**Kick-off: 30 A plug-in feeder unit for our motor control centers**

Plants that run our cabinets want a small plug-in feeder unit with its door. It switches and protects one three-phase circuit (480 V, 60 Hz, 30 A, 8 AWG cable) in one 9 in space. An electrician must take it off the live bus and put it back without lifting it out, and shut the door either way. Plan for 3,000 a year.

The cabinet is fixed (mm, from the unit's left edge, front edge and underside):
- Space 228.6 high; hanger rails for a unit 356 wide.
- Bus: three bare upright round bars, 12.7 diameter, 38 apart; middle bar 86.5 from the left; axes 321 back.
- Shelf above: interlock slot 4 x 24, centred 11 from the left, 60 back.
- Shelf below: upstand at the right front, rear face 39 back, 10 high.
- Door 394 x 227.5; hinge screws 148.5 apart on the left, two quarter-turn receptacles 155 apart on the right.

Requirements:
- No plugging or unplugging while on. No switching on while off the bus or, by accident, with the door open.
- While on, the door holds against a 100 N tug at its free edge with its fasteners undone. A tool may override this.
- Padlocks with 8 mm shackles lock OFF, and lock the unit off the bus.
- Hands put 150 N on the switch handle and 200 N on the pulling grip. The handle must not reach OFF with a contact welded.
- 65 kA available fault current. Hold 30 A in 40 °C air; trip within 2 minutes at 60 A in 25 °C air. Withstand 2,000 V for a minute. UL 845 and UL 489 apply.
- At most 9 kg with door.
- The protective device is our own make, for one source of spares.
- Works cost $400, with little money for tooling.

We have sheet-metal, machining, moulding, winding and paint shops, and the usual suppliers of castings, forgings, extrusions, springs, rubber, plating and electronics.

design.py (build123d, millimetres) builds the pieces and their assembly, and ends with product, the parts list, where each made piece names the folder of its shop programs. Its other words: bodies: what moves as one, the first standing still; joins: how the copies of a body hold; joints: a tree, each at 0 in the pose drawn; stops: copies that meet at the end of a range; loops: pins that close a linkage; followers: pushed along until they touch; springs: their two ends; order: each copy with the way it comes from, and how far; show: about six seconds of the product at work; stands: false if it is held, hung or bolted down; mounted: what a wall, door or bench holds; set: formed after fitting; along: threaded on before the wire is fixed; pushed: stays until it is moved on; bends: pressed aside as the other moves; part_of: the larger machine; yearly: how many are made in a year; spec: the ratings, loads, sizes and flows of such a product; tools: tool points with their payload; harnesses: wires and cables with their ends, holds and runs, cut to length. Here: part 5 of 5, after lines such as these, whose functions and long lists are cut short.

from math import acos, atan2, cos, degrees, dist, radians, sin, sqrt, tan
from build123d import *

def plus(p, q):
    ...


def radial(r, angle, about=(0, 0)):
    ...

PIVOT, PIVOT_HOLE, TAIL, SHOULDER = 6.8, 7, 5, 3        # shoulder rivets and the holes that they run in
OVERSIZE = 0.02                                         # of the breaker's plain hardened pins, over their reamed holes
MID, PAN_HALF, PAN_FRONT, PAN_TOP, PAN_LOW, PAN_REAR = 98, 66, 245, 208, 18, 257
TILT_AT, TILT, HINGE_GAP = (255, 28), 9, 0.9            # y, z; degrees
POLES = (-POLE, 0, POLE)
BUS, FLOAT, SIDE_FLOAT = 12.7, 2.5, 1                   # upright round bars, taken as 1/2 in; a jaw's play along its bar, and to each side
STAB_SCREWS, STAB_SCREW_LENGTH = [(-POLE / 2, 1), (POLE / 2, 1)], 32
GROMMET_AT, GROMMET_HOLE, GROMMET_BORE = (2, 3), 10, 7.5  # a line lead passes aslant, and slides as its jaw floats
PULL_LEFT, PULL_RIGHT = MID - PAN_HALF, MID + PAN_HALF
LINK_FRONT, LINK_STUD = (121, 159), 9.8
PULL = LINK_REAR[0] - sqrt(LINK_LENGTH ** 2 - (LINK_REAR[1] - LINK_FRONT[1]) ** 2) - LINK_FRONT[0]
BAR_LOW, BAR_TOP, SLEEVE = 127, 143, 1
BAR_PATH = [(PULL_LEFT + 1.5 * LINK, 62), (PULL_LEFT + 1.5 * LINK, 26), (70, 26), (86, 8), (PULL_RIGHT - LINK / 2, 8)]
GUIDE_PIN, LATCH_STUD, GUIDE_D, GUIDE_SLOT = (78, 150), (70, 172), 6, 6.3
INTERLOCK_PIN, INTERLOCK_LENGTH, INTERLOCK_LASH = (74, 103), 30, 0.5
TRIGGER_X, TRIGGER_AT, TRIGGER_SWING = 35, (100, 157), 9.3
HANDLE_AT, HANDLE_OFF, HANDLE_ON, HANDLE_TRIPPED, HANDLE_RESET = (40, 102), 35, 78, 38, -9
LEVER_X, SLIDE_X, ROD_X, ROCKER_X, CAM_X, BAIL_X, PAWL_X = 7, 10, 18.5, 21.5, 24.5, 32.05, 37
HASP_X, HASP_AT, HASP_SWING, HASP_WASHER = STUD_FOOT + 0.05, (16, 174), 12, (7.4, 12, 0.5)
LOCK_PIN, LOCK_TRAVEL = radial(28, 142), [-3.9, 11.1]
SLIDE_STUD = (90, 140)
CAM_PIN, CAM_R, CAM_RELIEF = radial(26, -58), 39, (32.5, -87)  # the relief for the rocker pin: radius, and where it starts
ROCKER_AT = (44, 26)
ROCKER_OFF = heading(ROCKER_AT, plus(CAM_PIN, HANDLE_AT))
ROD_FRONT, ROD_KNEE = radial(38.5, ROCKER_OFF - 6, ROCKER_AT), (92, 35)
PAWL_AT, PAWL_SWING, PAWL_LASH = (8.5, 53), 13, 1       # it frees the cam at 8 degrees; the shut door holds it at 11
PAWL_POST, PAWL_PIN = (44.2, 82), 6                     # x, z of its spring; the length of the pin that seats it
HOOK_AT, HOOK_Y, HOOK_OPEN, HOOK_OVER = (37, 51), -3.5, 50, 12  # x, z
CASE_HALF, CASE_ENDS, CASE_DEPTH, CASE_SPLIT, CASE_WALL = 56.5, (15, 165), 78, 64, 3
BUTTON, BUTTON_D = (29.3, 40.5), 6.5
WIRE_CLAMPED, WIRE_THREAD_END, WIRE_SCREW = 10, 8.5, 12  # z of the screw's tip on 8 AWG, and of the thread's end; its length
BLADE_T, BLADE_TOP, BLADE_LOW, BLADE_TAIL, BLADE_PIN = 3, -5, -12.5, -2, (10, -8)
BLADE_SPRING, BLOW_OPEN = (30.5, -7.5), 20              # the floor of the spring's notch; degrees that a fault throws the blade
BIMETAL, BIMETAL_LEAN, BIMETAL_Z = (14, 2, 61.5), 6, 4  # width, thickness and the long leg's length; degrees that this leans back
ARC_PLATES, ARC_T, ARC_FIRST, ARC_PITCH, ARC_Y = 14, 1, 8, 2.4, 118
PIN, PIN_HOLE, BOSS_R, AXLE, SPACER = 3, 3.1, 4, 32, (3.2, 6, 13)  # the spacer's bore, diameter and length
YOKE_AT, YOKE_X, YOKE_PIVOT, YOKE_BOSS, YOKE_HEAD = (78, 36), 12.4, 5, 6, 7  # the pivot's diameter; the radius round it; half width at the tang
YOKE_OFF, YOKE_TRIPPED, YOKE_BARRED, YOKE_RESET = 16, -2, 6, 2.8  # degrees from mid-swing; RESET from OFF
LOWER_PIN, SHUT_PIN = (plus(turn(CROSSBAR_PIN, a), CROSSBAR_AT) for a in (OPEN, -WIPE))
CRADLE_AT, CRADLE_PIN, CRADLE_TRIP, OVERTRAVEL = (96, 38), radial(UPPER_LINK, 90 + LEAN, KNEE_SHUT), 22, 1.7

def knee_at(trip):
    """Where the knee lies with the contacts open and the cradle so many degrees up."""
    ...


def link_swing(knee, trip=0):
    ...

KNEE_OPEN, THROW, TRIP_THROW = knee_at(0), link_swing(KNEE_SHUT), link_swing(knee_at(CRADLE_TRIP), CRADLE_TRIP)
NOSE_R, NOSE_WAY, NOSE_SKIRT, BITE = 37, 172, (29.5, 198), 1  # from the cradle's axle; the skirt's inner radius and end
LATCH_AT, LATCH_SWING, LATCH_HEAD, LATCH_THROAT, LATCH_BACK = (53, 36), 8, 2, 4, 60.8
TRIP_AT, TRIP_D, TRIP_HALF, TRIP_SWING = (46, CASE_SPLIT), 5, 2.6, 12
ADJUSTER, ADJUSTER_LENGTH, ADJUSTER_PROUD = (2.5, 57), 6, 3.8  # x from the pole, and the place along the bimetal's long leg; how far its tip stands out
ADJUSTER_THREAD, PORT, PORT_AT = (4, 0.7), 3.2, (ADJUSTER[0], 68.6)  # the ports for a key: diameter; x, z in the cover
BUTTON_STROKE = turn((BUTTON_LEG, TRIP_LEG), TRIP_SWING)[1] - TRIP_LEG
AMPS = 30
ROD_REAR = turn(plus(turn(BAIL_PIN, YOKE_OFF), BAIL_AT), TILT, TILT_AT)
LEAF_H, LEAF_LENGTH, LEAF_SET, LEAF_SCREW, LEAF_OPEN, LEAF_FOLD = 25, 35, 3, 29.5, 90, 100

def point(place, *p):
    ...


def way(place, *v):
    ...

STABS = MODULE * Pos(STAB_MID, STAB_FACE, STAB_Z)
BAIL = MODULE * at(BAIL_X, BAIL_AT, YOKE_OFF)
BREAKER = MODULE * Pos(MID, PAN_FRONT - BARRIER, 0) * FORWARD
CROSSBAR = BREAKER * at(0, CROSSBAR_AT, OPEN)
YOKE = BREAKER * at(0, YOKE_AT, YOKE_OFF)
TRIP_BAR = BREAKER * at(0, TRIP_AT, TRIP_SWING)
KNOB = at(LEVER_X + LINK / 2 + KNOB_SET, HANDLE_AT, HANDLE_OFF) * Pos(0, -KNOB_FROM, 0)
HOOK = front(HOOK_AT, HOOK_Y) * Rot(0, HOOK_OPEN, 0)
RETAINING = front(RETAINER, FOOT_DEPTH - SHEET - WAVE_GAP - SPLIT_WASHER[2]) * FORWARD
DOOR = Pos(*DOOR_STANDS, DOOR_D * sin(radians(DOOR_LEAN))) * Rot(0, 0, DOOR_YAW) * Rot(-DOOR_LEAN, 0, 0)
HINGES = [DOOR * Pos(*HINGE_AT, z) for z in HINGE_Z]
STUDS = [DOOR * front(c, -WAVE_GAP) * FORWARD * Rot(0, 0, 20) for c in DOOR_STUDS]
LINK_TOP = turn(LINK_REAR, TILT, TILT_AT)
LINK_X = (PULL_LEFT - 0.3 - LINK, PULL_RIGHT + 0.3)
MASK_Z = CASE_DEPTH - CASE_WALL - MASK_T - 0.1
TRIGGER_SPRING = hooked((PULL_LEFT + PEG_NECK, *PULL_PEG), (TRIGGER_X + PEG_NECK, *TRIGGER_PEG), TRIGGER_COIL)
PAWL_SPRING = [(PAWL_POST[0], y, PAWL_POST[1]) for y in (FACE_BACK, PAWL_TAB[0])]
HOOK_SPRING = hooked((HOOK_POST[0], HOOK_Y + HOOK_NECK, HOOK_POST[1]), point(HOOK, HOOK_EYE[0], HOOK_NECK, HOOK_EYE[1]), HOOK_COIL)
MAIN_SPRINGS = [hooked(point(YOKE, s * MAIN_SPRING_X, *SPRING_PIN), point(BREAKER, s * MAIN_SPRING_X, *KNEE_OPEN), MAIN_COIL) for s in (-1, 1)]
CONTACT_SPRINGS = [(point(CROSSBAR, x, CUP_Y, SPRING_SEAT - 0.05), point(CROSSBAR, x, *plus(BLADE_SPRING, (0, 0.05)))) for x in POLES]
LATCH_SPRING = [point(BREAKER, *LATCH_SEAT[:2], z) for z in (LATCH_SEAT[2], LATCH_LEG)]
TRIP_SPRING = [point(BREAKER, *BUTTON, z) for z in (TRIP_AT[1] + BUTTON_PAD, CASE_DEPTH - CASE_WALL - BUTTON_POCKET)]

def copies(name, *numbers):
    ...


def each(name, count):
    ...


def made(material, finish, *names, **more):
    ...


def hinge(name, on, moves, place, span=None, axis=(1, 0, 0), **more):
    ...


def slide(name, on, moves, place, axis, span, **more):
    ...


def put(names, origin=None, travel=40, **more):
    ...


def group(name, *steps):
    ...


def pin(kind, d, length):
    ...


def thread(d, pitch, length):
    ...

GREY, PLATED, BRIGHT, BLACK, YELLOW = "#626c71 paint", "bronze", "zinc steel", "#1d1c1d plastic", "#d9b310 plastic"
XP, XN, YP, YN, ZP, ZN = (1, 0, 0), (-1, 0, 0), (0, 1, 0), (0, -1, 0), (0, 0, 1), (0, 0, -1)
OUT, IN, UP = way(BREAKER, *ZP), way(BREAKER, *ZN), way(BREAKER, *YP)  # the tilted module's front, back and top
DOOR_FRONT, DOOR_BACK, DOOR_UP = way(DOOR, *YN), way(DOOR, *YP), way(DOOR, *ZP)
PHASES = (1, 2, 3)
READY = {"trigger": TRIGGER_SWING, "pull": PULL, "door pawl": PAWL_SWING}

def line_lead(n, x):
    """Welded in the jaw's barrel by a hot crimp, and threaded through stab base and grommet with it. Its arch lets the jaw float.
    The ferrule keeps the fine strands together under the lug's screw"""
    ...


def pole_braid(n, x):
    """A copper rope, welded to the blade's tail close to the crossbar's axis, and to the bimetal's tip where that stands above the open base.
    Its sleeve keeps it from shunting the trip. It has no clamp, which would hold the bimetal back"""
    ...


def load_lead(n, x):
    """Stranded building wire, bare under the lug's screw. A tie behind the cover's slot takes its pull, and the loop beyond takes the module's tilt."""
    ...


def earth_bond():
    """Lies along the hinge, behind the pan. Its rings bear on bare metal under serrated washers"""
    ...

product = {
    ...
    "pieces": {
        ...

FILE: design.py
        **made("cold-heading steel C10C", PLATED, "Defeat screw", set=True),
        **made("spring steel", "steel", "Trigger spring", "Pawl spring", "Hook spring", "Main spring", "Contact spring", "Latch spring", "Trip spring"),
        **made("stainless spring steel 301", "steel", "Earth wire", "Bail spring", "Jaw spring", flexible=True),
        **made("aluminium A380", "#565b5e paint", "Face plate"),
        **made("aluminium 5052-H32", "aluminium", "Legend plate", "Bail bracket"),
        **made("PA6", BLACK, "Knob top"),
        **made("PA6", "#a3202f plastic", "Knob bottom"),
        **made("PBT-GF30 V0", "#353334 plastic", "Shroud"),
        **made("rubber EPDM", "black rubber", "Terminal plug"),
        **made("melamine", YELLOW, "Trip button"),
        **made("PC V0", "#3a3839 plastic", "Barrier", flexible=True),
        **made("BMC", BLACK, "Stab base", "Stab cap", "Breaker base", "Breaker cover", "Crossbar", "Trip bar", "Toggle"),
        **made("vulcanised fibre", "#7a3b2c plastic", "Arc cheek", "Vent baffle", "Arc wall"),
        **made("vulcanised fibre", BLACK, "Slot mask"),
        **made("copper CuCr1Zr", "tin", "Jaw"),
        **made("copper ETP", "silver", "Line strap", "Load strap"),
        **made("copper ETP", "copper", "Blade"),
        **made("aluminium 6101-T6", "tin", "Lug"),
        **made("bimetal strip steel", "steel", "Bimetal"),  # TM1 to ASTM B388
        **made("tungsten-copper contact", "silver", "Contact"),
        "Blind rivet": {"bought": "blind rivet 3.2 x 8", "material": "aluminium 5052-H32", "finish": "aluminium", "grams": 0.3, "set": True},
        "Bracket screw": {"bought": "slotted hex washer head screw M6x8", "material": "steel", "finish": PLATED, "grams": 5.5, "threads": thread(6, 1, 8)},
        "Shroud screw": {"bought": "slotted hex washer head screw M5x16", "material": "steel", "finish": BRIGHT, "grams": 4.5, "threads": thread(5, 0.8, 16)},
        "Mounting screw": {"bought": "long slotted pan head screw M4x75", "material": "steel", "finish": BRIGHT, "grams": 7, "threads": thread(4, 0.7, 75)},
        "Adjusting screw": {"bought": "set screw ISO 4026 M4x6 with locking patch", "material": "steel", "finish": "blackened steel", "grams": 0.4,
                            "threads": thread(*ADJUSTER_THREAD, ADJUSTER_LENGTH)},
        "Port plug": {"bought": f"silicone plug for a {PORT} mm hole", "material": "rubber", "finish": "black rubber", "grams": 0.05},
        "Strap washer": {"bought": "conical spring washer DIN 6796, 3.2 x 7 x 0.6", "material": "steel", "finish": BRIGHT, "grams": 0.15},  # drawn flat
        "Hasp washer": {"bought": "wave washer 7.4 x 12, 1.5 high when free", "material": "spring steel", "finish": BRIGHT, "grams": 0.3},  # drawn flat
        "Lug sleeve": {"bought": "headed compression limiter M4, 7 x 5", "material": "steel", "finish": BRIGHT, "grams": 1.2},
        "Lug washer": {"bought": "conical spring washer DIN 6796, 4.3 x 9 x 1", "material": "steel", "finish": BRIGHT, "grams": 0.4},  # drawn flat
        "Earth terminal": {"bought": "crimp ring terminal M5 for 6 mm2", "material": "copper ETP", "finish": "tin", "grams": 1.6},
        "Earth washer": {"bought": "serrated lock washer DIN 6798 A, 5.3 x 10 x 0.6", "material": "steel", "finish": BRIGHT, "grams": 0.3},
        "Link screw": {"bought": "ISO4762 M5x8", "finish": BRIGHT},
        "Grommet": {"bought": f"rubber grommet, hole {GROMMET_HOLE}, bore {GROMMET_BORE}", "material": "rubber EPDM", "finish": "black rubber", "grams": 0.4},
        "Split washer": {"bought": "split washer 6.5 x 14, 2.5 high when free", "material": "steel", "finish": BRIGHT, "grams": 2.3},
        "Axle spacer": {"bought": "spacer sleeve 6 x 3.2 x 13", "material": "steel", "finish": BRIGHT, "grams": 2},
        "Spring peg": {"bought": "grooved pin with neck DIN 1469 3x10", "material": "steel", "finish": BRIGHT, "grams": 0.5},
        "Hook peg": {"bought": "grooved pin with neck DIN 1469 3x6", "material": "steel", "finish": BRIGHT, "grams": 0.3},
        "Bar sleeve": {"bought": "heat-shrink sleeve 19 mm", "material": "rubber", "finish": "black rubber", "grams": 7},
        "Tie sleeve": {"bought": "heat-shrink sleeve 25 mm", "material": "rubber", "finish": "#3a3a3c plastic", "grams": 8},
        "Trigger grip": {"bought": "vinyl grip for flat bar 16 x 2.5, 28 long", "material": "PVC", "finish": YELLOW, "grams": 1.5},
        "Pawl grip": {"bought": "vinyl grip for flat bar 16 x 2.5, 13 long", "material": "PVC", "finish": YELLOW, "grams": 0.8},
        **{name: {"bought": size} for name, size in {
            "Divider screw": "TAPPING 3.5x9.5", "Stab screw": f"TAPPING 4.2x{STAB_SCREW_LENGTH}", "Cover screw": "TAPPING 3.5x16", "Strap screw": "ISO4762 M3x5",
            "Nameplate screw": "TAPPING 2.9x6.5", "Frame screw": "ISO7380 M5x6", "Face screw": "ISO10642 M4x16", "Bail screw": "ISO7045 M4x16",
            "Lug screw": "ISO4762 M4x14", "Wire screw": f"ISO4026 M8x{WIRE_SCREW}", "Mechanism screw": "ISO7045 M3x8",
            "Earth stud": "STUD M5x10", "Earth nut": "ISO4032 M5", "Earth screw": "ISO7380 M5x6", "Saddle nut": "CLINCH M5",
            "Link washer": "DIN137 M5", "Wave washer": "DIN137 M6", "Stud clip": "DIN6799 6", "Pin clip": "DIN6799 5", "Hinge retainer": "DIN6799 3.2",
            "Knob rivet": "RIVET 4x20", "Bar rivet": "RIVET 3x5", "Jaw rivet": "RIVET 3x2.4",
            "Bracket nut": "CLINCH M6", "Bail nut": "CLINCH M4", "Breaker nut": "CLINCH M4", "Shroud nut": "CLINCH M5", "Frame nut": "CLINCH M5", "Face nut": "CLINCH M4"}.items()},
        **{name: pin("grooved pin", d, length) for name, d, length in (
            ("Guide pin", 6, 12), ("Bail dowel", TAIL, 12), ("Interlock pin", 6, INTERLOCK_LENGTH), ("Hook pin", 4, 30), ("Nose pin", 4, 10), ("Pawl pin", 3, PAWL_PIN), ("Cross pin", 2.5, 12))},
        **{name: pin("hardened oversize dowel pin", PIN + OVERSIZE, length) for name, length in (
            ("Crossbar pin", 10), ("Axle", AXLE), ("Cradle stop", AXLE), ("Cradle pin", 6), ("Link stop", 6), ("Reset pin", 28))},
        "Yoke pivot": pin("hardened oversize dowel pin", YOKE_PIVOT + OVERSIZE, 4),
        "Blade pin": pin("centre-grooved pin ISO 8742", PIN, 10),
    },
    "bodies": {
        "frame": ["Saddle-1"],
        "module": ["Pan-1", *copies("Hinge rivet", 3, 4), *each("Grommet", 3), *each("Breaker nut", 4), *each("Shroud nut", 2), "Earth wire-1",
                   "Earth stud-1", "Earth terminal-1", "Earth washer-1", "Earth nut-1",
                   "Shroud-1", *each("Shroud screw", 2), "Barrier-1", "Stab base-1", "Stab cap-1",
                   *each("Stab screw", 2), "Bail bracket-1", "Bail dowel-1", *each("Bail screw", 2), *each("Bail nut", 2), "Bail rivet-1",
                   "Breaker base-1", "Breaker cover-1", *each("Mounting screw", 4), *each("Cover screw", 2), *each("Terminal plug", 3),
                   *each("Lug", 6), *each("Wire screw", 6), *each("Lug washer", 6), *each("Lug screw", 6), *each("Line strap", 3), *each("Load strap", 3), *each("Bimetal", 3),
                   *each("Magnet", 3), *each("Contact", 3), *each("Arc plate", 3 * ARC_PLATES), *each("Arc cheek", 6), *each("Vent baffle", 3), "Mechanism frame-1",
                   *each("Mechanism screw", 4), *each("Axle", 2), *each("Axle spacer", 4), "Cradle stop-1", *each("Yoke pivot", 2),
                   *each("Lug sleeve", 6), *each("Adjusting screw", 3), *each("Port plug", 6), "Latch spring-1",
                   *each("Strap screw", 3), *each("Strap washer", 3), *each("Arc wall", 3)],
        **{f"jaw {n}": [f"Jaw-{n}", f"Jaw spring-{n}", f"Jaw rivet-{n}"] for n in PHASES},
        "pull frame": ["Pull plate-1", "Pull bar-1", *each("Bar rivet", 2), "Bar sleeve-1", "Cross tie-1", "Tie sleeve-1", "Guide pin-1", *each("Link stud", 2), *each("Link washer", 2),
                       *each("Link screw", 2), "Interlock pin-1", "Lever rivet-1", "Spring peg-1", "Trigger spring-1"],
        "left link": ["Tilt link-1"],
        "right link": ["Tilt link-2"],
        "trigger": ["Trigger-1", "Trigger grip-1", "Spring peg-2"],
        "handle": ["Handle lever-1", "Handle hub-1", "Cam-1", *copies("Lever rivet", 2, 3), "Knob top-1", "Knob bottom-1", "Knob rivet-1"],
        "hasp": ["Hasp-1"],
        "lock slide": ["Lock slide-1"],
        "rocker": ["Rocker-1", "Rocker pin-1", "Nose pin-1", "Pin clip-1"],
        "rod": ["Rod-1"],
        "bail": ["Bail-1", "Bail pin-1", "Bail spring-1", *each("Wire clip", 2), "Pin clip-2"],
        "door pawl": ["Door pawl-1", "Pawl grip-1", "Pawl pin-1"],
        "door hook": ["Door hook-1", "Defeat screw-1", "Hook pin-1", "Hook peg-1"],
        "toggle": [*each("Yoke", 2), "Toggle tang-1", *each("Yoke pin", 2), "Reset pin-1", "Toggle-1", *each("Main spring", 2)],
        "slot mask": ["Slot mask-1"],
        "cradle": ["Cradle-1", "Cradle pin-1", "Link stop-1"],
        "latch": ["Latch-1"],
        "upper links": [*each("Upper link", 2), "Knee pin-1"],
        "lower links": [*each("Lower link", 2), "Crossbar pin-1"],
        "crossbar": ["Crossbar-1", *each("Contact spring", 3)],
        **{f"blade {n}": [f"Blade-{n}", f"Blade pin-{n}", f"Contact-{n + 3}"] for n in PHASES},
        "trip bar": ["Trip bar-1", *each("Armature", 3), "Catch-1", "Trip spring-1"],
        "trip button": ["Trip button-1"],
        "retainer": ["Retainer screw-1", "Split washer-1", "Wave washer-1", "Retainer spacer-1", "Retainer pawl-1"],
        **{f"leaf {n}": [f"Hinge leaf-{n}"] for n in (1, 2)},
        **{f"door stud {n}": [f"Door stud-{n}", f"Wave washer-{n + 1}", f"Pin clip-{n + 2}", f"Cross pin-{n}"] for n in (1, 2)},
    },
    "joins": [
        # spot welds
        *[[a, b, "weld"] for a, b in (("Front rail-1", "Saddle-1"), ("Earth wire-1", "Pan-1"))],
        *[[c, "Bail-1", "weld"] for c in each("Wire clip", 2)],
        *[[c, "Door-1", "weld"] for c in ("Door catch-1", *each("Hinge clip", 2))],
        # plug welds; the two flanged studs are also welded round the flange
        *[[f"{c} stud-1", "Operator frame-1", "weld"] for c in ("Handle", "Rocker", "Slide", "Latch")],
        # TIG welds: along the gusset's two edges, and at both flanks of each yoke's notch
        ["Frame gusset-1", "Operator frame-1", "weld"],
        *[[side, "Toggle tang-1", "weld"] for side in each("Yoke", 2)],
        # laps brazed with silver solder between electrodes
        *[[f"Load strap-{n}", f"{other}-{n}", "solder"] for n in PHASES for other in ("Bimetal", "Magnet")],
        *[[f"Contact-{n + k}", f"{other}-{n}", "solder"] for n in PHASES for k, other in ((0, "Line strap"), (3, "Blade"))],
        *[[c, "Divider-1", "stake"] for c in each("Blind rivet", 3)],  # set by their mandrels
        *[[a, b, "stake"] for a, b in (
            ("Hinge rivet-1", "Left hinge bracket-1"), ("Hinge rivet-2", "Right hinge bracket-1"), ("Hinge rivet-3", "Pan-1"), ("Hinge rivet-4", "Pan-1"),
            ("Bail rivet-1", "Bail bracket-1"), ("Lever rivet-1", "Pull plate-1"), ("Lever rivet-2", "Handle lever-1"), ("Lever rivet-3", "Cam-1"),
            ("Handle hub-1", "Handle lever-1"), ("Handle hub-1", "Cam-1"), ("Rocker pin-1", "Rocker-1"), ("Bail pin-1", "Bail-1"),
            ("Hinge rivet-5", "Operator frame-1"), ("Hinge rivet-6", "Operator frame-1"), ("Defeat screw-1", "Door hook-1"), ("Retainer screw-1", "Retainer pawl-1"),
            ("Yoke pin-1", "Yoke-1"), ("Yoke pin-2", "Yoke-2"))],
        *[[a, b, "press"] for a, b in (
            ("Guide pin-1", "Pull bar-1"), ("Hook pin-1", "Door hook-1"), ("Spring peg-1", "Pull plate-1"), ("Spring peg-2", "Trigger-1"), ("Nose pin-1", "Rocker-1"),
            ("Hook peg-1", "Door hook-1"), ("Hook peg-2", "Face plate-1"), ("Pawl pin-1", "Door pawl-1"), ("Interlock pin-1", "Pull plate-1"),
            ("Trigger grip-1", "Trigger-1"), ("Pawl grip-1", "Door pawl-1"), ("Bar sleeve-1", "Pull bar-1"), ("Tie sleeve-1", "Cross tie-1"),  # the sleeves are shrunk on
            ("Bail dowel-1", "Bail bracket-1"), ("Cradle stop-1", "Mechanism frame-1"), ("Cradle pin-1", "Cradle-1"), ("Link stop-1", "Cradle-1"))],
        *[[a, b, "press"] for n in (1, 2) for a, b in (
            (f"Yoke pivot-{n}", "Mechanism frame-1"), (f"Axle-{n}", "Mechanism frame-1"), ("Knee pin-1", f"Upper link-{n}"), ("Crossbar pin-1", f"Lower link-{n}"),
            ("Reset pin-1", f"Yoke-{n}"), (f"Cross pin-{n}", f"Door stud-{n}"), (f"Bracket nut-{n}", "Left hinge bracket-1"), (f"Bracket nut-{n + 2}", "Saddle-1"))],
        *[[nut, sheet, "press"] for name, count, sheet in (
            ("Bail nut", 2, "Pan-1"), ("Breaker nut", 4, "Pan-1"), ("Shroud nut", 2, "Pan-1"),
            ("Frame nut", 5, "Operator frame-1"), ("Face nut", 5, "Operator frame-1"), ("Saddle nut", 1, "Saddle-1"), ("Earth stud", 1, "Pan-1")) for nut in each(name, count)],
        *[[plug, "Breaker cover-1", "snap"] for plug in each("Terminal plug", 3)],
        *[[plug, "Breaker cover-1", "press"] for plug in each("Port plug", 3)],
        *[[plug, "Breaker base-1", "press"] for plug in copies("Port plug", 4, 5, 6)],
        *[[f"Blade pin-{n}", f"Blade-{n}", "press"] for n in PHASES],
        *[["Trip bar-1", insert, "overmould"] for insert in (*each("Armature", 3), "Catch-1")],
        *[[f"Jaw spring-{n}", f"Jaw-{n}", "clamp"] for n in PHASES],
        *[[f"Arc plate-{k + 1}", f"Arc cheek-{k // ARC_PLATES * 2 + n}", "press"] for k in range(3 * ARC_PLATES) for n in (1, 2)],
        ["Legend plate-1", "Face plate-1", "glue"], ["Toggle-1", "Toggle tang-1", "glue"],
    ],
    "joints": [
        slide("pull", "frame", "pull frame", (PULL_LEFT, *LATCH_STUD), YP, [0, PULL], after={"trigger": TRIGGER_SWING, "handle": 0}, holds_by="hand"),  # the trigger holds it at both ends
        hinge("trigger", "pull frame", "trigger", (TRIGGER_X, *TRIGGER_AT), [0, TRIGGER_SWING]),
        hinge("tilt", "frame", "module", (MID, *TILT_AT)),
        hinge("left link", "pull frame", "left link", (LINK_X[0], *LINK_FRONT)),
        hinge("right link", "pull frame", "right link", (LINK_X[1], *LINK_FRONT)),
        *[slide(f"float {n}", "module", f"jaw {n}", point(STABS, x, 0, 0), UP, [0, FLOAT], holds_by="load") for n, x in zip(PHASES, POLES)],
        hinge("door pawl", "frame", "door pawl", (PAWL_X, *PAWL_AT), [0, PAWL_SWING]),
        hinge("handle", "frame", "handle", (LEVER_X, *HANDLE_AT), [HANDLE_RESET, HANDLE_ON], XN, after={**READY, "cradle": -OVERTRAVEL},
              holds_by=["Toggle-1", "Bail-1"]),  # the breaker's main springs hold it, through toggle and bail
        hinge("hasp", "frame", "hasp", (HASP_X, *HASP_AT), [0, HASP_SWING], XN, holds_by=["Hasp washer-1", "Hasp-1"]),
        slide("lock", "frame", "lock slide", (SLIDE_X, *SLIDE_STUD), ZP, LOCK_TRAVEL),
        hinge("rocker", "frame", "rocker", (ROCKER_X, *ROCKER_AT)),
        hinge("rod", "rocker", "rod", (ROD_X, *ROD_FRONT)),
        hinge("bail", "module", "bail", point(BAIL, 0, 0, 0)),
        hinge("door hook", "frame", "door hook", point(HOOK, 0, 0, 0), [-HOOK_OVER, HOOK_OPEN], YN),
        hinge("toggle", "module", "toggle", point(YOKE, 0, 0, 0), [-YOKE_RESET - 1, 2 * YOKE_OFF + 1], XN),
        slide("slot mask", "module", "slot mask", point(BREAKER, 0, YOKE_AT[0], MASK_Z), UP, [-2.6, 18.2]),
        slide("trip button", "module", "trip button", point(BREAKER, *BUTTON, CASE_DEPTH), IN, [0, BUTTON_STROKE]),
        hinge("trip bar", "module", "trip bar", point(TRIP_BAR, 0, 0, 0), [0, TRIP_SWING], XN),
        hinge("latch", "module", "latch", point(BREAKER, 0, *LATCH_AT), [-2, LATCH_SWING]),
        hinge("cradle", "module", "cradle", point(BREAKER, 0, *CRADLE_AT), [-OVERTRAVEL, CRADLE_TRIP], XN,
              after={**READY, "handle": HANDLE_TRIPPED, "trip button": BUTTON_STROKE, "crossbar": 0}),
        hinge("contacts", "cradle", "upper links", point(BREAKER, 0, *CRADLE_PIN), [0, THROW], after={**READY, "handle": HANDLE_ON, "cradle": 0}),
        hinge("knee", "upper links", "lower links", point(BREAKER, 0, *KNEE_OPEN)),
        hinge("crossbar", "module", "crossbar", point(CROSSBAR, 0, 0, 0)),
        *[hinge(f"wipe {n}", "crossbar", f"blade {n}", point(CROSSBAR, x, *BLADE_PIN), [0, BLOW_OPEN]) for n, x in zip(PHASES, POLES)],
        hinge("retainer", "frame", "retainer", point(RETAINING, 0, 0, 0), None, YP, holds_by=["Wave washer-1", "Saddle-1"]),
        hinge("lower hinge", "frame", "leaf 1", point(HINGES[0], 0, 0, 0), [-LEAF_FOLD, LEAF_OPEN + 25], DOOR_UP, holds_by="hand"),
        hinge("upper hinge", "frame", "leaf 2", point(HINGES[1], 0, 0, 0), [-LEAF_OPEN - LEAF_FOLD, 25], DOOR_UP, holds_by="hand"),
        *[hinge(f"door stud {n}", "frame", f"door stud {n}", point(place, 0, 0, 0), None, DOOR_BACK, holds_by=[f"Wave washer-{n + 1}", "Door-1"]) for n, place in zip((1, 2), STUDS)],
    ],
    "stops": [
        *[{"joint": "pull", "at": end, "between": ["Pull plate-1", "Latch stud-1"]} for end in (0, PULL)],
        {"joint": "handle", "at": HANDLE_RESET, "between": ["Handle lever-1", "Operator frame-1"]},
        {"joint": "handle", "at": HANDLE_ON, "between": ["Handle lever-1", "Slide stud-1"]},
        *[{"joint": f"float {n}", "at": end, "between": [f"Jaw-{n}", "Stab cap-1"]} for n in PHASES for end in (0, FLOAT)],
        *[{"joint": "hasp", "at": end, "between": ["Hasp-1", "Frame nut-5"]} for end in (0, HASP_SWING)],
        {"joint": "trigger", "at": 0, "between": ["Trigger-1", "Latch stud-1"]},
        {"joint": "trigger", "at": TRIGGER_SWING, "between": ["Trigger-1", "Pull bar-1"]},
        {"joint": "door pawl", "at": 0, "between": ["Door pawl-1", "Cam-1"]},
        {"joint": "door pawl", "at": PAWL_SWING, "between": ["Pawl pin-1", "Face plate-1"]},
        {"joint": "door hook", "at": HOOK_OPEN, "between": ["Door hook-1", "Face plate-1"]},
        {"joint": "contacts", "at": THROW, "between": ["Upper link-1", "Link stop-1"]},
        {"joint": "cradle", "at": CRADLE_TRIP, "between": ["Cradle-1", "Cradle stop-1"]},
        {"joint": "trip button", "at": 0, "between": ["Trip button-1", "Breaker cover-1"]},
        {"joint": "trip button", "at": BUTTON_STROKE, "between": ["Trip button-1", "Trip bar-1"]},
    ],
    "loops": [
        {"between": ["left link", "module"], "at": (LINK_X[0], *LINK_TOP), "axis": XP},
        {"between": ["right link", "module"], "at": (LINK_X[1], *LINK_TOP), "axis": XP},
        {"between": ["lock slide", "handle"], "at": (SLIDE_X, *plus(LOCK_PIN, HANDLE_AT)), "axis": XP, "type": "slot", "along": YP},
        {"between": ["rocker", "handle"], "at": (ROCKER_X, *plus(CAM_PIN, HANDLE_AT)), "axis": XP, "type": "slot", "along": (0, *radial(1, ROCKER_OFF))},
        {"between": ["rod", "bail"], "at": (ROD_X, *ROD_REAR), "axis": XP},
        {"between": ["lower links", "crossbar"], "at": point(BREAKER, 0, *LOWER_PIN), "axis": XP},
    ],
    "followers": [
        {"joint": "toggle", "between": ["Toggle-1", "Bail-1"], "pushed": True},
        {"joint": "slot mask", "between": ["Slot mask-1", "Toggle-1"], "pushed": True},
        {"joint": "door hook", "between": ["Hook pin-1", "Nose pin-1"], "toward": 1},
        {"joint": "latch", "between": ["Latch-1", "Cradle-1"], "toward": -1},
        {"joint": "trip bar", "between": ["Trip bar-1", "Trip button-1"], "toward": -1},
        *[{"joint": f"wipe {n}", "between": [f"Contact-{n + 3}", f"Contact-{n}"], "toward": -1} for n in PHASES],
    ],
    "bends": [["Bail spring-1", "Toggle-1"], ["Earth wire-1", "Saddle-1"]],
    "springs": [{"copy": copy, "from": [a, ends[0]], "to": [b, ends[1]]} for copy, a, b, ends in (
        ("Trigger spring-1", "pull frame", "trigger", TRIGGER_SPRING), ("Pawl spring-1", "frame", "door pawl", PAWL_SPRING),
        ("Hook spring-1", "frame", "door hook", HOOK_SPRING), ("Latch spring-1", "module", "latch", LATCH_SPRING), ("Trip spring-1", "trip bar", "trip button", TRIP_SPRING),
        *[(f"Main spring-{n}", "toggle", "upper links", MAIN_SPRINGS[n - 1]) for n in (1, 2)],
        *[(f"Contact spring-{n}", "crossbar", f"blade {n}", CONTACT_SPRINGS[n - 1]) for n in PHASES])],
    # Supply: the cabinet's vertical bus, 480 V, three phases, 60 Hz, 30 A. There is no control circuit and no board; the interlocks are mechanical.
    # L1 to L3: jaw, line lead, line lug and strap, fixed contact.
    # T1 to T3: moving contact, blade, pole braid, bimetal, load strap and lug, load lead to the feeder outside the unit.
    # PE: pan, earth bond across the hinge, saddle, its top flanges on the cabinet's rails. It carries fault current only.
    "harnesses": [*[harness(n, x) for harness in (line_lead, pole_braid, load_lead) for n, x in zip(PHASES, POLES)], earth_bond()],
    "order": [
        put("Saddle-1"),
        put("Front rail-1", YN), put(copies("Bracket nut", 3, 4), YP), put("Saddle nut-1", YP),
        put("Wave washer-1", YN), put("Split washer-1", YN), put("Retainer screw-1", YN, 60), put("Retainer spacer-1", YP), put("Retainer pawl-1", YP),

        *[group(f"line side {n}", put(f"Line strap-{n}"), put(f"Contact-{n}", OUT)) for n in PHASES],
        *[group(f"load side {n}", put(f"Load strap-{n}"), put(f"Magnet-{n}", UP), put(f"Bimetal-{n}", UP)) for n in PHASES],
        *[group(f"blade {n}", put(f"Blade-{n}"), put(f"Contact-{n + 3}", way(CROSSBAR, *ZN))) for n in PHASES],
        *[group(f"chute {n}", put(f"Arc cheek-{2 * n - 1}"), put(each("Arc plate", n * ARC_PLATES)[-ARC_PLATES:], XP), put(f"Arc cheek-{2 * n}", XP)) for n in PHASES],
        group("yoke", put("Toggle tang-1"), put("Yoke-1", XN), put("Yoke-2", XP), put("Yoke pin-1", XP, 8), put("Yoke pin-2", XN, 8), put("Toggle-1", way(YOKE, *ZP))),
        group("mechanism",
              put("Crossbar-1"), put(each("Contact spring", 3), way(CROSSBAR, *ZN)),
              *[put(f"@blade {n}", way(CROSSBAR, *ZN)) for n in PHASES],
              put("Blade pin-2", path=[(12, 0, 0), way(CROSSBAR, 0, 0, -40)]), put("Blade pin-1", XN), put("Blade pin-3", XP),
              put(each("Lower link", 2), way(CROSSBAR, *ZP)), put("Crossbar pin-1", path=[(12, 0, 0), way(BREAKER, 0, 0, 60)]),
              group("cradle", put("Cradle-1"), put(["Cradle pin-1", "Link stop-1"], XP), put("Upper link-1", XN), put("Upper link-2", XP)),
              put("@cradle", OUT), put("Knee pin-1", XP, 70),
              put("Mechanism frame-1", UP, 90), put(each("Axle spacer", 2), OUT), put(["Axle-1", "Cradle stop-1"], XP, 70),
              put("Latch-1", way(BREAKER, 0, *radial(1, NOSE_WAY))), put(copies("Axle spacer", 3, 4), OUT), put("Axle-2", XP, 70),
              put("@yoke", OUT, 60), put("Yoke pivot-1", path=[(-6, 0, 0), way(BREAKER, 0, 0, 70)]), put("Yoke pivot-2", path=[(6, 0, 0), way(BREAKER, 0, 0, 70)]),
              put("Reset pin-1", XP, 70), put(each("Main spring", 2), path=[way(BREAKER, 0, -8, 0), way(BREAKER, 0, -12, 16)])),
        *[group(f"jaw {n}", put(f"Jaw-{n}"), put(f"Jaw spring-{n}", way(STABS, *ZP)), put(f"Jaw rivet-{n}", OUT)) for n in PHASES],
        group("trip bar", put("Trip bar-1"), put(each("Armature", 3), way(TRIP_BAR, *ZN)), put("Catch-1", way(TRIP_BAR, *YP))),
        group("breaker",
              put("Breaker base-1"),
              *[put(f"@{side} side {n}", OUT, 80) for n in PHASES for side in ("line", "load")],
              put(each("Lug", 6), OUT, 60), put(each("Lug sleeve", 6), IN), put(each("Lug washer", 6), IN), put(each("Lug screw", 6), IN), put(each("Wire screw", 6), OUT),
              *[put(each(name, 3), path=[way(BREAKER, 0, -6, 0), way(BREAKER, 0, 0, -30)]) for name in ("Strap washer", "Strap screw")],
              put("Latch spring-1", OUT, 60), put("@mechanism", OUT, 90), put(each("Mechanism screw", 4), IN),
              *[put(f"@chute {n}", OUT, 80) for n in PHASES], put(each("Vent baffle", 3), OUT, 80), put(each("Arc wall", 3), OUT, 80),
              put("@trip bar", OUT, 60), put(each("Adjusting screw", 3), way(BREAKER, 0, *radial(-1, BIMETAL_LEAN)), 6), put("Trip spring-1", OUT), put("Slot mask-1", way(YOKE, *ZP)),
              group("cover", put("Breaker cover-1"), put("Trip button-1", IN, 70)),
              put("@cover", OUT, 80), put(each("Cover screw", 2), OUT),
              put(each("Port plug", 6), way(BREAKER, *YN))),  # once each pole is set under current
        group("bail", put("Bail-1"), put("Bail pin-1", XN), put("Bail spring-1", way(BAIL, *YN)), put(each("Wire clip", 2), way(BAIL, *YN))),
        group("module",
              put("Pan-1"), put("Earth wire-1", IN), put([*each("Breaker nut", 4), *each("Shroud nut", 2)], IN), put(each("Bail nut", 2), XP), put("Earth stud-1", OUT),
              put("Tilt link-1", XN), put("Hinge rivet-3", XN),  # staked while the pan is still empty
              group("left bracket", put("Left hinge bracket-1"), put(each("Bracket nut", 2), YN)), put("@left bracket", YP), put("Right hinge bracket-1", YP),
              put("Hinge rivet-1", XN), put("Hinge rivet-2", XP),
              put(each("Grommet", 3), OUT), put("Stab base-1", IN), *[put(f"@jaw {n}", IN) for n in PHASES], put("Stab cap-1", IN, 60), put(each("Stab screw", 2), OUT, 70),
              put("Barrier-1", OUT, 100), put("@breaker", OUT, 110), put(each("Mounting screw", 4), OUT, 100),
              put(each("Terminal plug", 3), OUT), put("Shroud-1", UP, 60), put(each("Shroud screw", 2), OUT, 100),  # once the line lugs' screws are tight on their ferrules
              group("hinged bail", put("@bail"), put("Bail bracket-1", XN), put(["Bail rivet-1", "Bail dowel-1"], XP)),
              put("@hinged bail", XN), put(each("Bail screw", 2), XN)),

        put("Earth terminal-2", YN), put("Earth washer-2", YN), put("Earth screw-1", YN),  # before the module covers them
        put("@module", path=[(0, -75, 0), (0, 0, -240)]), put(each("Bracket screw", 2), YP), put(copies("Bracket screw", 3, 4), YN),
        put("Earth terminal-1", IN), put("Earth washer-1", IN), put("Earth nut-1", IN),

        group("operator frame", put("Operator frame-1"), put(each("Face nut", 5), YP, 20),
              put(["Handle stud-1", "Rocker stud-1", "Slide stud-1", "Latch stud-1"], XP, 60), put("Frame gusset-1", ZN), put(each("Frame nut", 5), XP, 20),
              put("Hasp-1", XP, 60), put("Hasp washer-1", XP, 60), put("Hinge rivet-6", XP, 60)),
        put("@operator frame", path=[(22, 0, 0), (0, 0, -240)]), put(each("Frame screw", 5), XN),
        group("handle",
              put("Handle lever-1"), put("Lock slide-1", XP), put("Lever rivet-2", XP), put("Handle hub-1", XP),
              group("cam", put("Rocker-1"), put("Rocker pin-1", XN), put(["Nose pin-1", "Cam-1"], XP), put("Lever rivet-3", XN)), put("@cam", XP)),
        put("@handle", path=[(55, 0, 0), (0, 0, -240)]), put(each("Stud clip", 3), YN, 12),
        put("Rod-1", path=[(-5.3, 0, 0), (0, 11, 0), (0, 0, -20), (7, 0, 0), (0, 0, -60)]), put(copies("Pin clip", 1, 2), YN, 10),
        group("pull frame",
              put("Pull bar-1"), put("Bar sleeve-1", along="Pull bar-1"), put("Pull plate-1", XN), put(each("Bar rivet", 2), XN),
              put("Guide pin-1", XP), put("Spring peg-1", XP),
              group("trigger", put("Trigger-1"), put("Spring peg-2", XP), put("Trigger grip-1", XP)),
              put("@trigger", path=[(12, 0, 0), (0, 0, 80)]), put("Lever rivet-1", XP, 20), put("Trigger spring-1", XP, 20)),
        put("@pull frame", path=[(24, 0, 0), (0, -10, 0), (0, 0, -25), (0, -200, 0)]),
        put("Interlock pin-1", XP),
        group("tie", put("Cross tie-1"), put("Tie sleeve-1", along="Cross tie-1")),
        put("@tie", ZP, 100),
        put("Tilt link-2", ZP, 80), put("Hinge rivet-4", XP, 20),
        put("Link stud-1", path=[(-6, 0, 0), (0, 0, 80)]), put("Link stud-2", XP, 20), put("Link washer-1", XP, 20), put("Link washer-2", XN, 20), put("Link screw-1", XP, 20), put("Link screw-2", XN, 20),
        put("Divider-1", path=[(12, 0, 0), (0, 0, -240)]), put(each("Blind rivet", 2), ZP), put("Blind rivet-3", YN), put("Divider screw-1", YP),
        group("pawl", put("Door pawl-1"), put("Pawl pin-1", YN), put("Pawl grip-1", XP)),
        put("@pawl", XP, 60), put("Hinge rivet-5", XP), put("Pawl spring-1", YN),
        group("face", put("Face plate-1"), put("Defeat screw-1", YN),
              group("hook", put("Door hook-1"), put(["Hook pin-1", "Hook peg-1"], YP)), put("@hook", YP), put("Hook peg-2", YP), put("Hook spring-1", YP)),
        put("@face", YN, 90), put(each("Face screw", 5), YN), put("Legend plate-1", YN, 90),
        put("Knob top-1", way(KNOB, *ZP), 12), put("Knob bottom-1", way(KNOB, *ZN), 8), put("Knob rivet-1", way(KNOB, *ZP), 20),

        group("door",
              put("Door-1"), put(["Door catch-1", *each("Hinge clip", 2)], DOOR_BACK), put(each("Nameplate screw", 2), DOOR_FRONT),
              put(each("Hinge leaf", 2), DOOR_BACK), put("Hinge pin-1", DOOR_UP), put("Hinge pin-2", way(DOOR, *ZN)),
              put(each("Hinge retainer", 2), way(DOOR, *XP), 12),
              put(copies("Wave washer", 2, 3), DOOR_FRONT), put(each("Door stud", 2), DOOR_FRONT),
              put(copies("Pin clip", 3, 4), way(STUDS[0], *XN), 12), put(each("Cross pin", 2), way(STUDS[0], *XN), 20)),
        put("@door", DOOR_BACK, 60),
    ],
    "show": [
        {"move": {"trigger": TRIGGER_SWING}, "seconds": 0.3},
        {"move": {"pull": PULL, "handle": 0}, "seconds": 0.9},
        {"move": {"trigger": 0, "pull": PULL, "door pawl": PAWL_SWING, "upper hinge": -LEAF_OPEN, "door stud 1": 90, "door stud 2": 90}, "seconds": 0.5},
        {"move": {"handle": 56, "cradle": 0, "pull": PULL}, "seconds": 0.7},
        {"move": {"contacts": THROW, "cradle": 0, "handle": HANDLE_ON, "pull": PULL}, "seconds": 0.3},
        {"move": {"trip button": BUTTON_STROKE, "cradle": 0, "contacts": THROW, "handle": HANDLE_ON, "pull": PULL}, "seconds": 0.3},
        {"move": {"cradle": CRADLE_TRIP, "contacts": TRIP_THROW, "handle": HANDLE_ON, "pull": PULL}, "seconds": 0.2},
        {"move": {"cradle": CRADLE_TRIP, "contacts": TRIP_THROW, "handle": HANDLE_TRIPPED, "pull": PULL}, "seconds": 0.3},
        *[{"move": {"cradle": up, "contacts": link_swing(knee_at(up), up), "handle": handle, "pull": PULL}, "seconds": 0.2} for up, handle in ((8, 20), (0.5, 5))],
        {"move": {"cradle": -OVERTRAVEL, "contacts": 0, "handle": HANDLE_RESET, "pull": PULL}, "seconds": 0.3},
        {"move": {"cradle": -OVERTRAVEL / 2, "contacts": 0, "handle": -2, "pull": PULL}, "seconds": 0.2},
        {"move": {"trip button": 0, "cradle": 0, "contacts": 0, "handle": 0, "pull": PULL}, "seconds": 0.3},
        {"move": {"trigger": TRIGGER_SWING, "pull": PULL, "door pawl": 0, "upper hinge": 0, "door stud 1": 0, "door stud 2": 0}, "seconds": 0.5},
        {"move": {"pull": 0, "handle": 0}, "seconds": 0.9},
        {"move": {"trigger": 0, "pull": 0, "retainer": 90, "hasp": HASP_SWING}, "seconds": 0.4},
    ],
    "stands": False,
    "mounted": ["Saddle-1", "Door-1"],
    # The blades blow open, and limit 65 kA to some 30 kA peak through 1.2 m of load lead; only a type test can prove that rating.
    "spec": {"volts": 480, "amps": AMPS, "hz": 60, "ka": 65, "watts_lost": 12, "grams": 7900,
             "mates": [*[[jaw, f"round bus bar {BUS}"] for jaw in each("Jaw", 3)], ["Saddle-1", "cabinet hanger rails 356"],
                       *[[leaf, "cabinet corner channel"] for leaf in each("Hinge leaf", 2)], *[[stud, "quarter-turn receptacle"] for stud in each("Door stud", 2)]],
             "work": [{"drive": "handle", "by": "hand", "out": "toggle", "travel": 2 * YOKE_OFF, "newtons": 1200}],
             "loads": [{"joint": "handle", "newtons": 150}, {"on": "Pull bar-1", "newtons": 200, "way": YN, "at": (MID, BAR_PATH[-1][1], (BAR_LOW + BAR_TOP) / 2)}],
             "swap": {"pull": YN, "grip": "Pull bar-1", "release": "trigger", "live": False, "tools": True}},
}
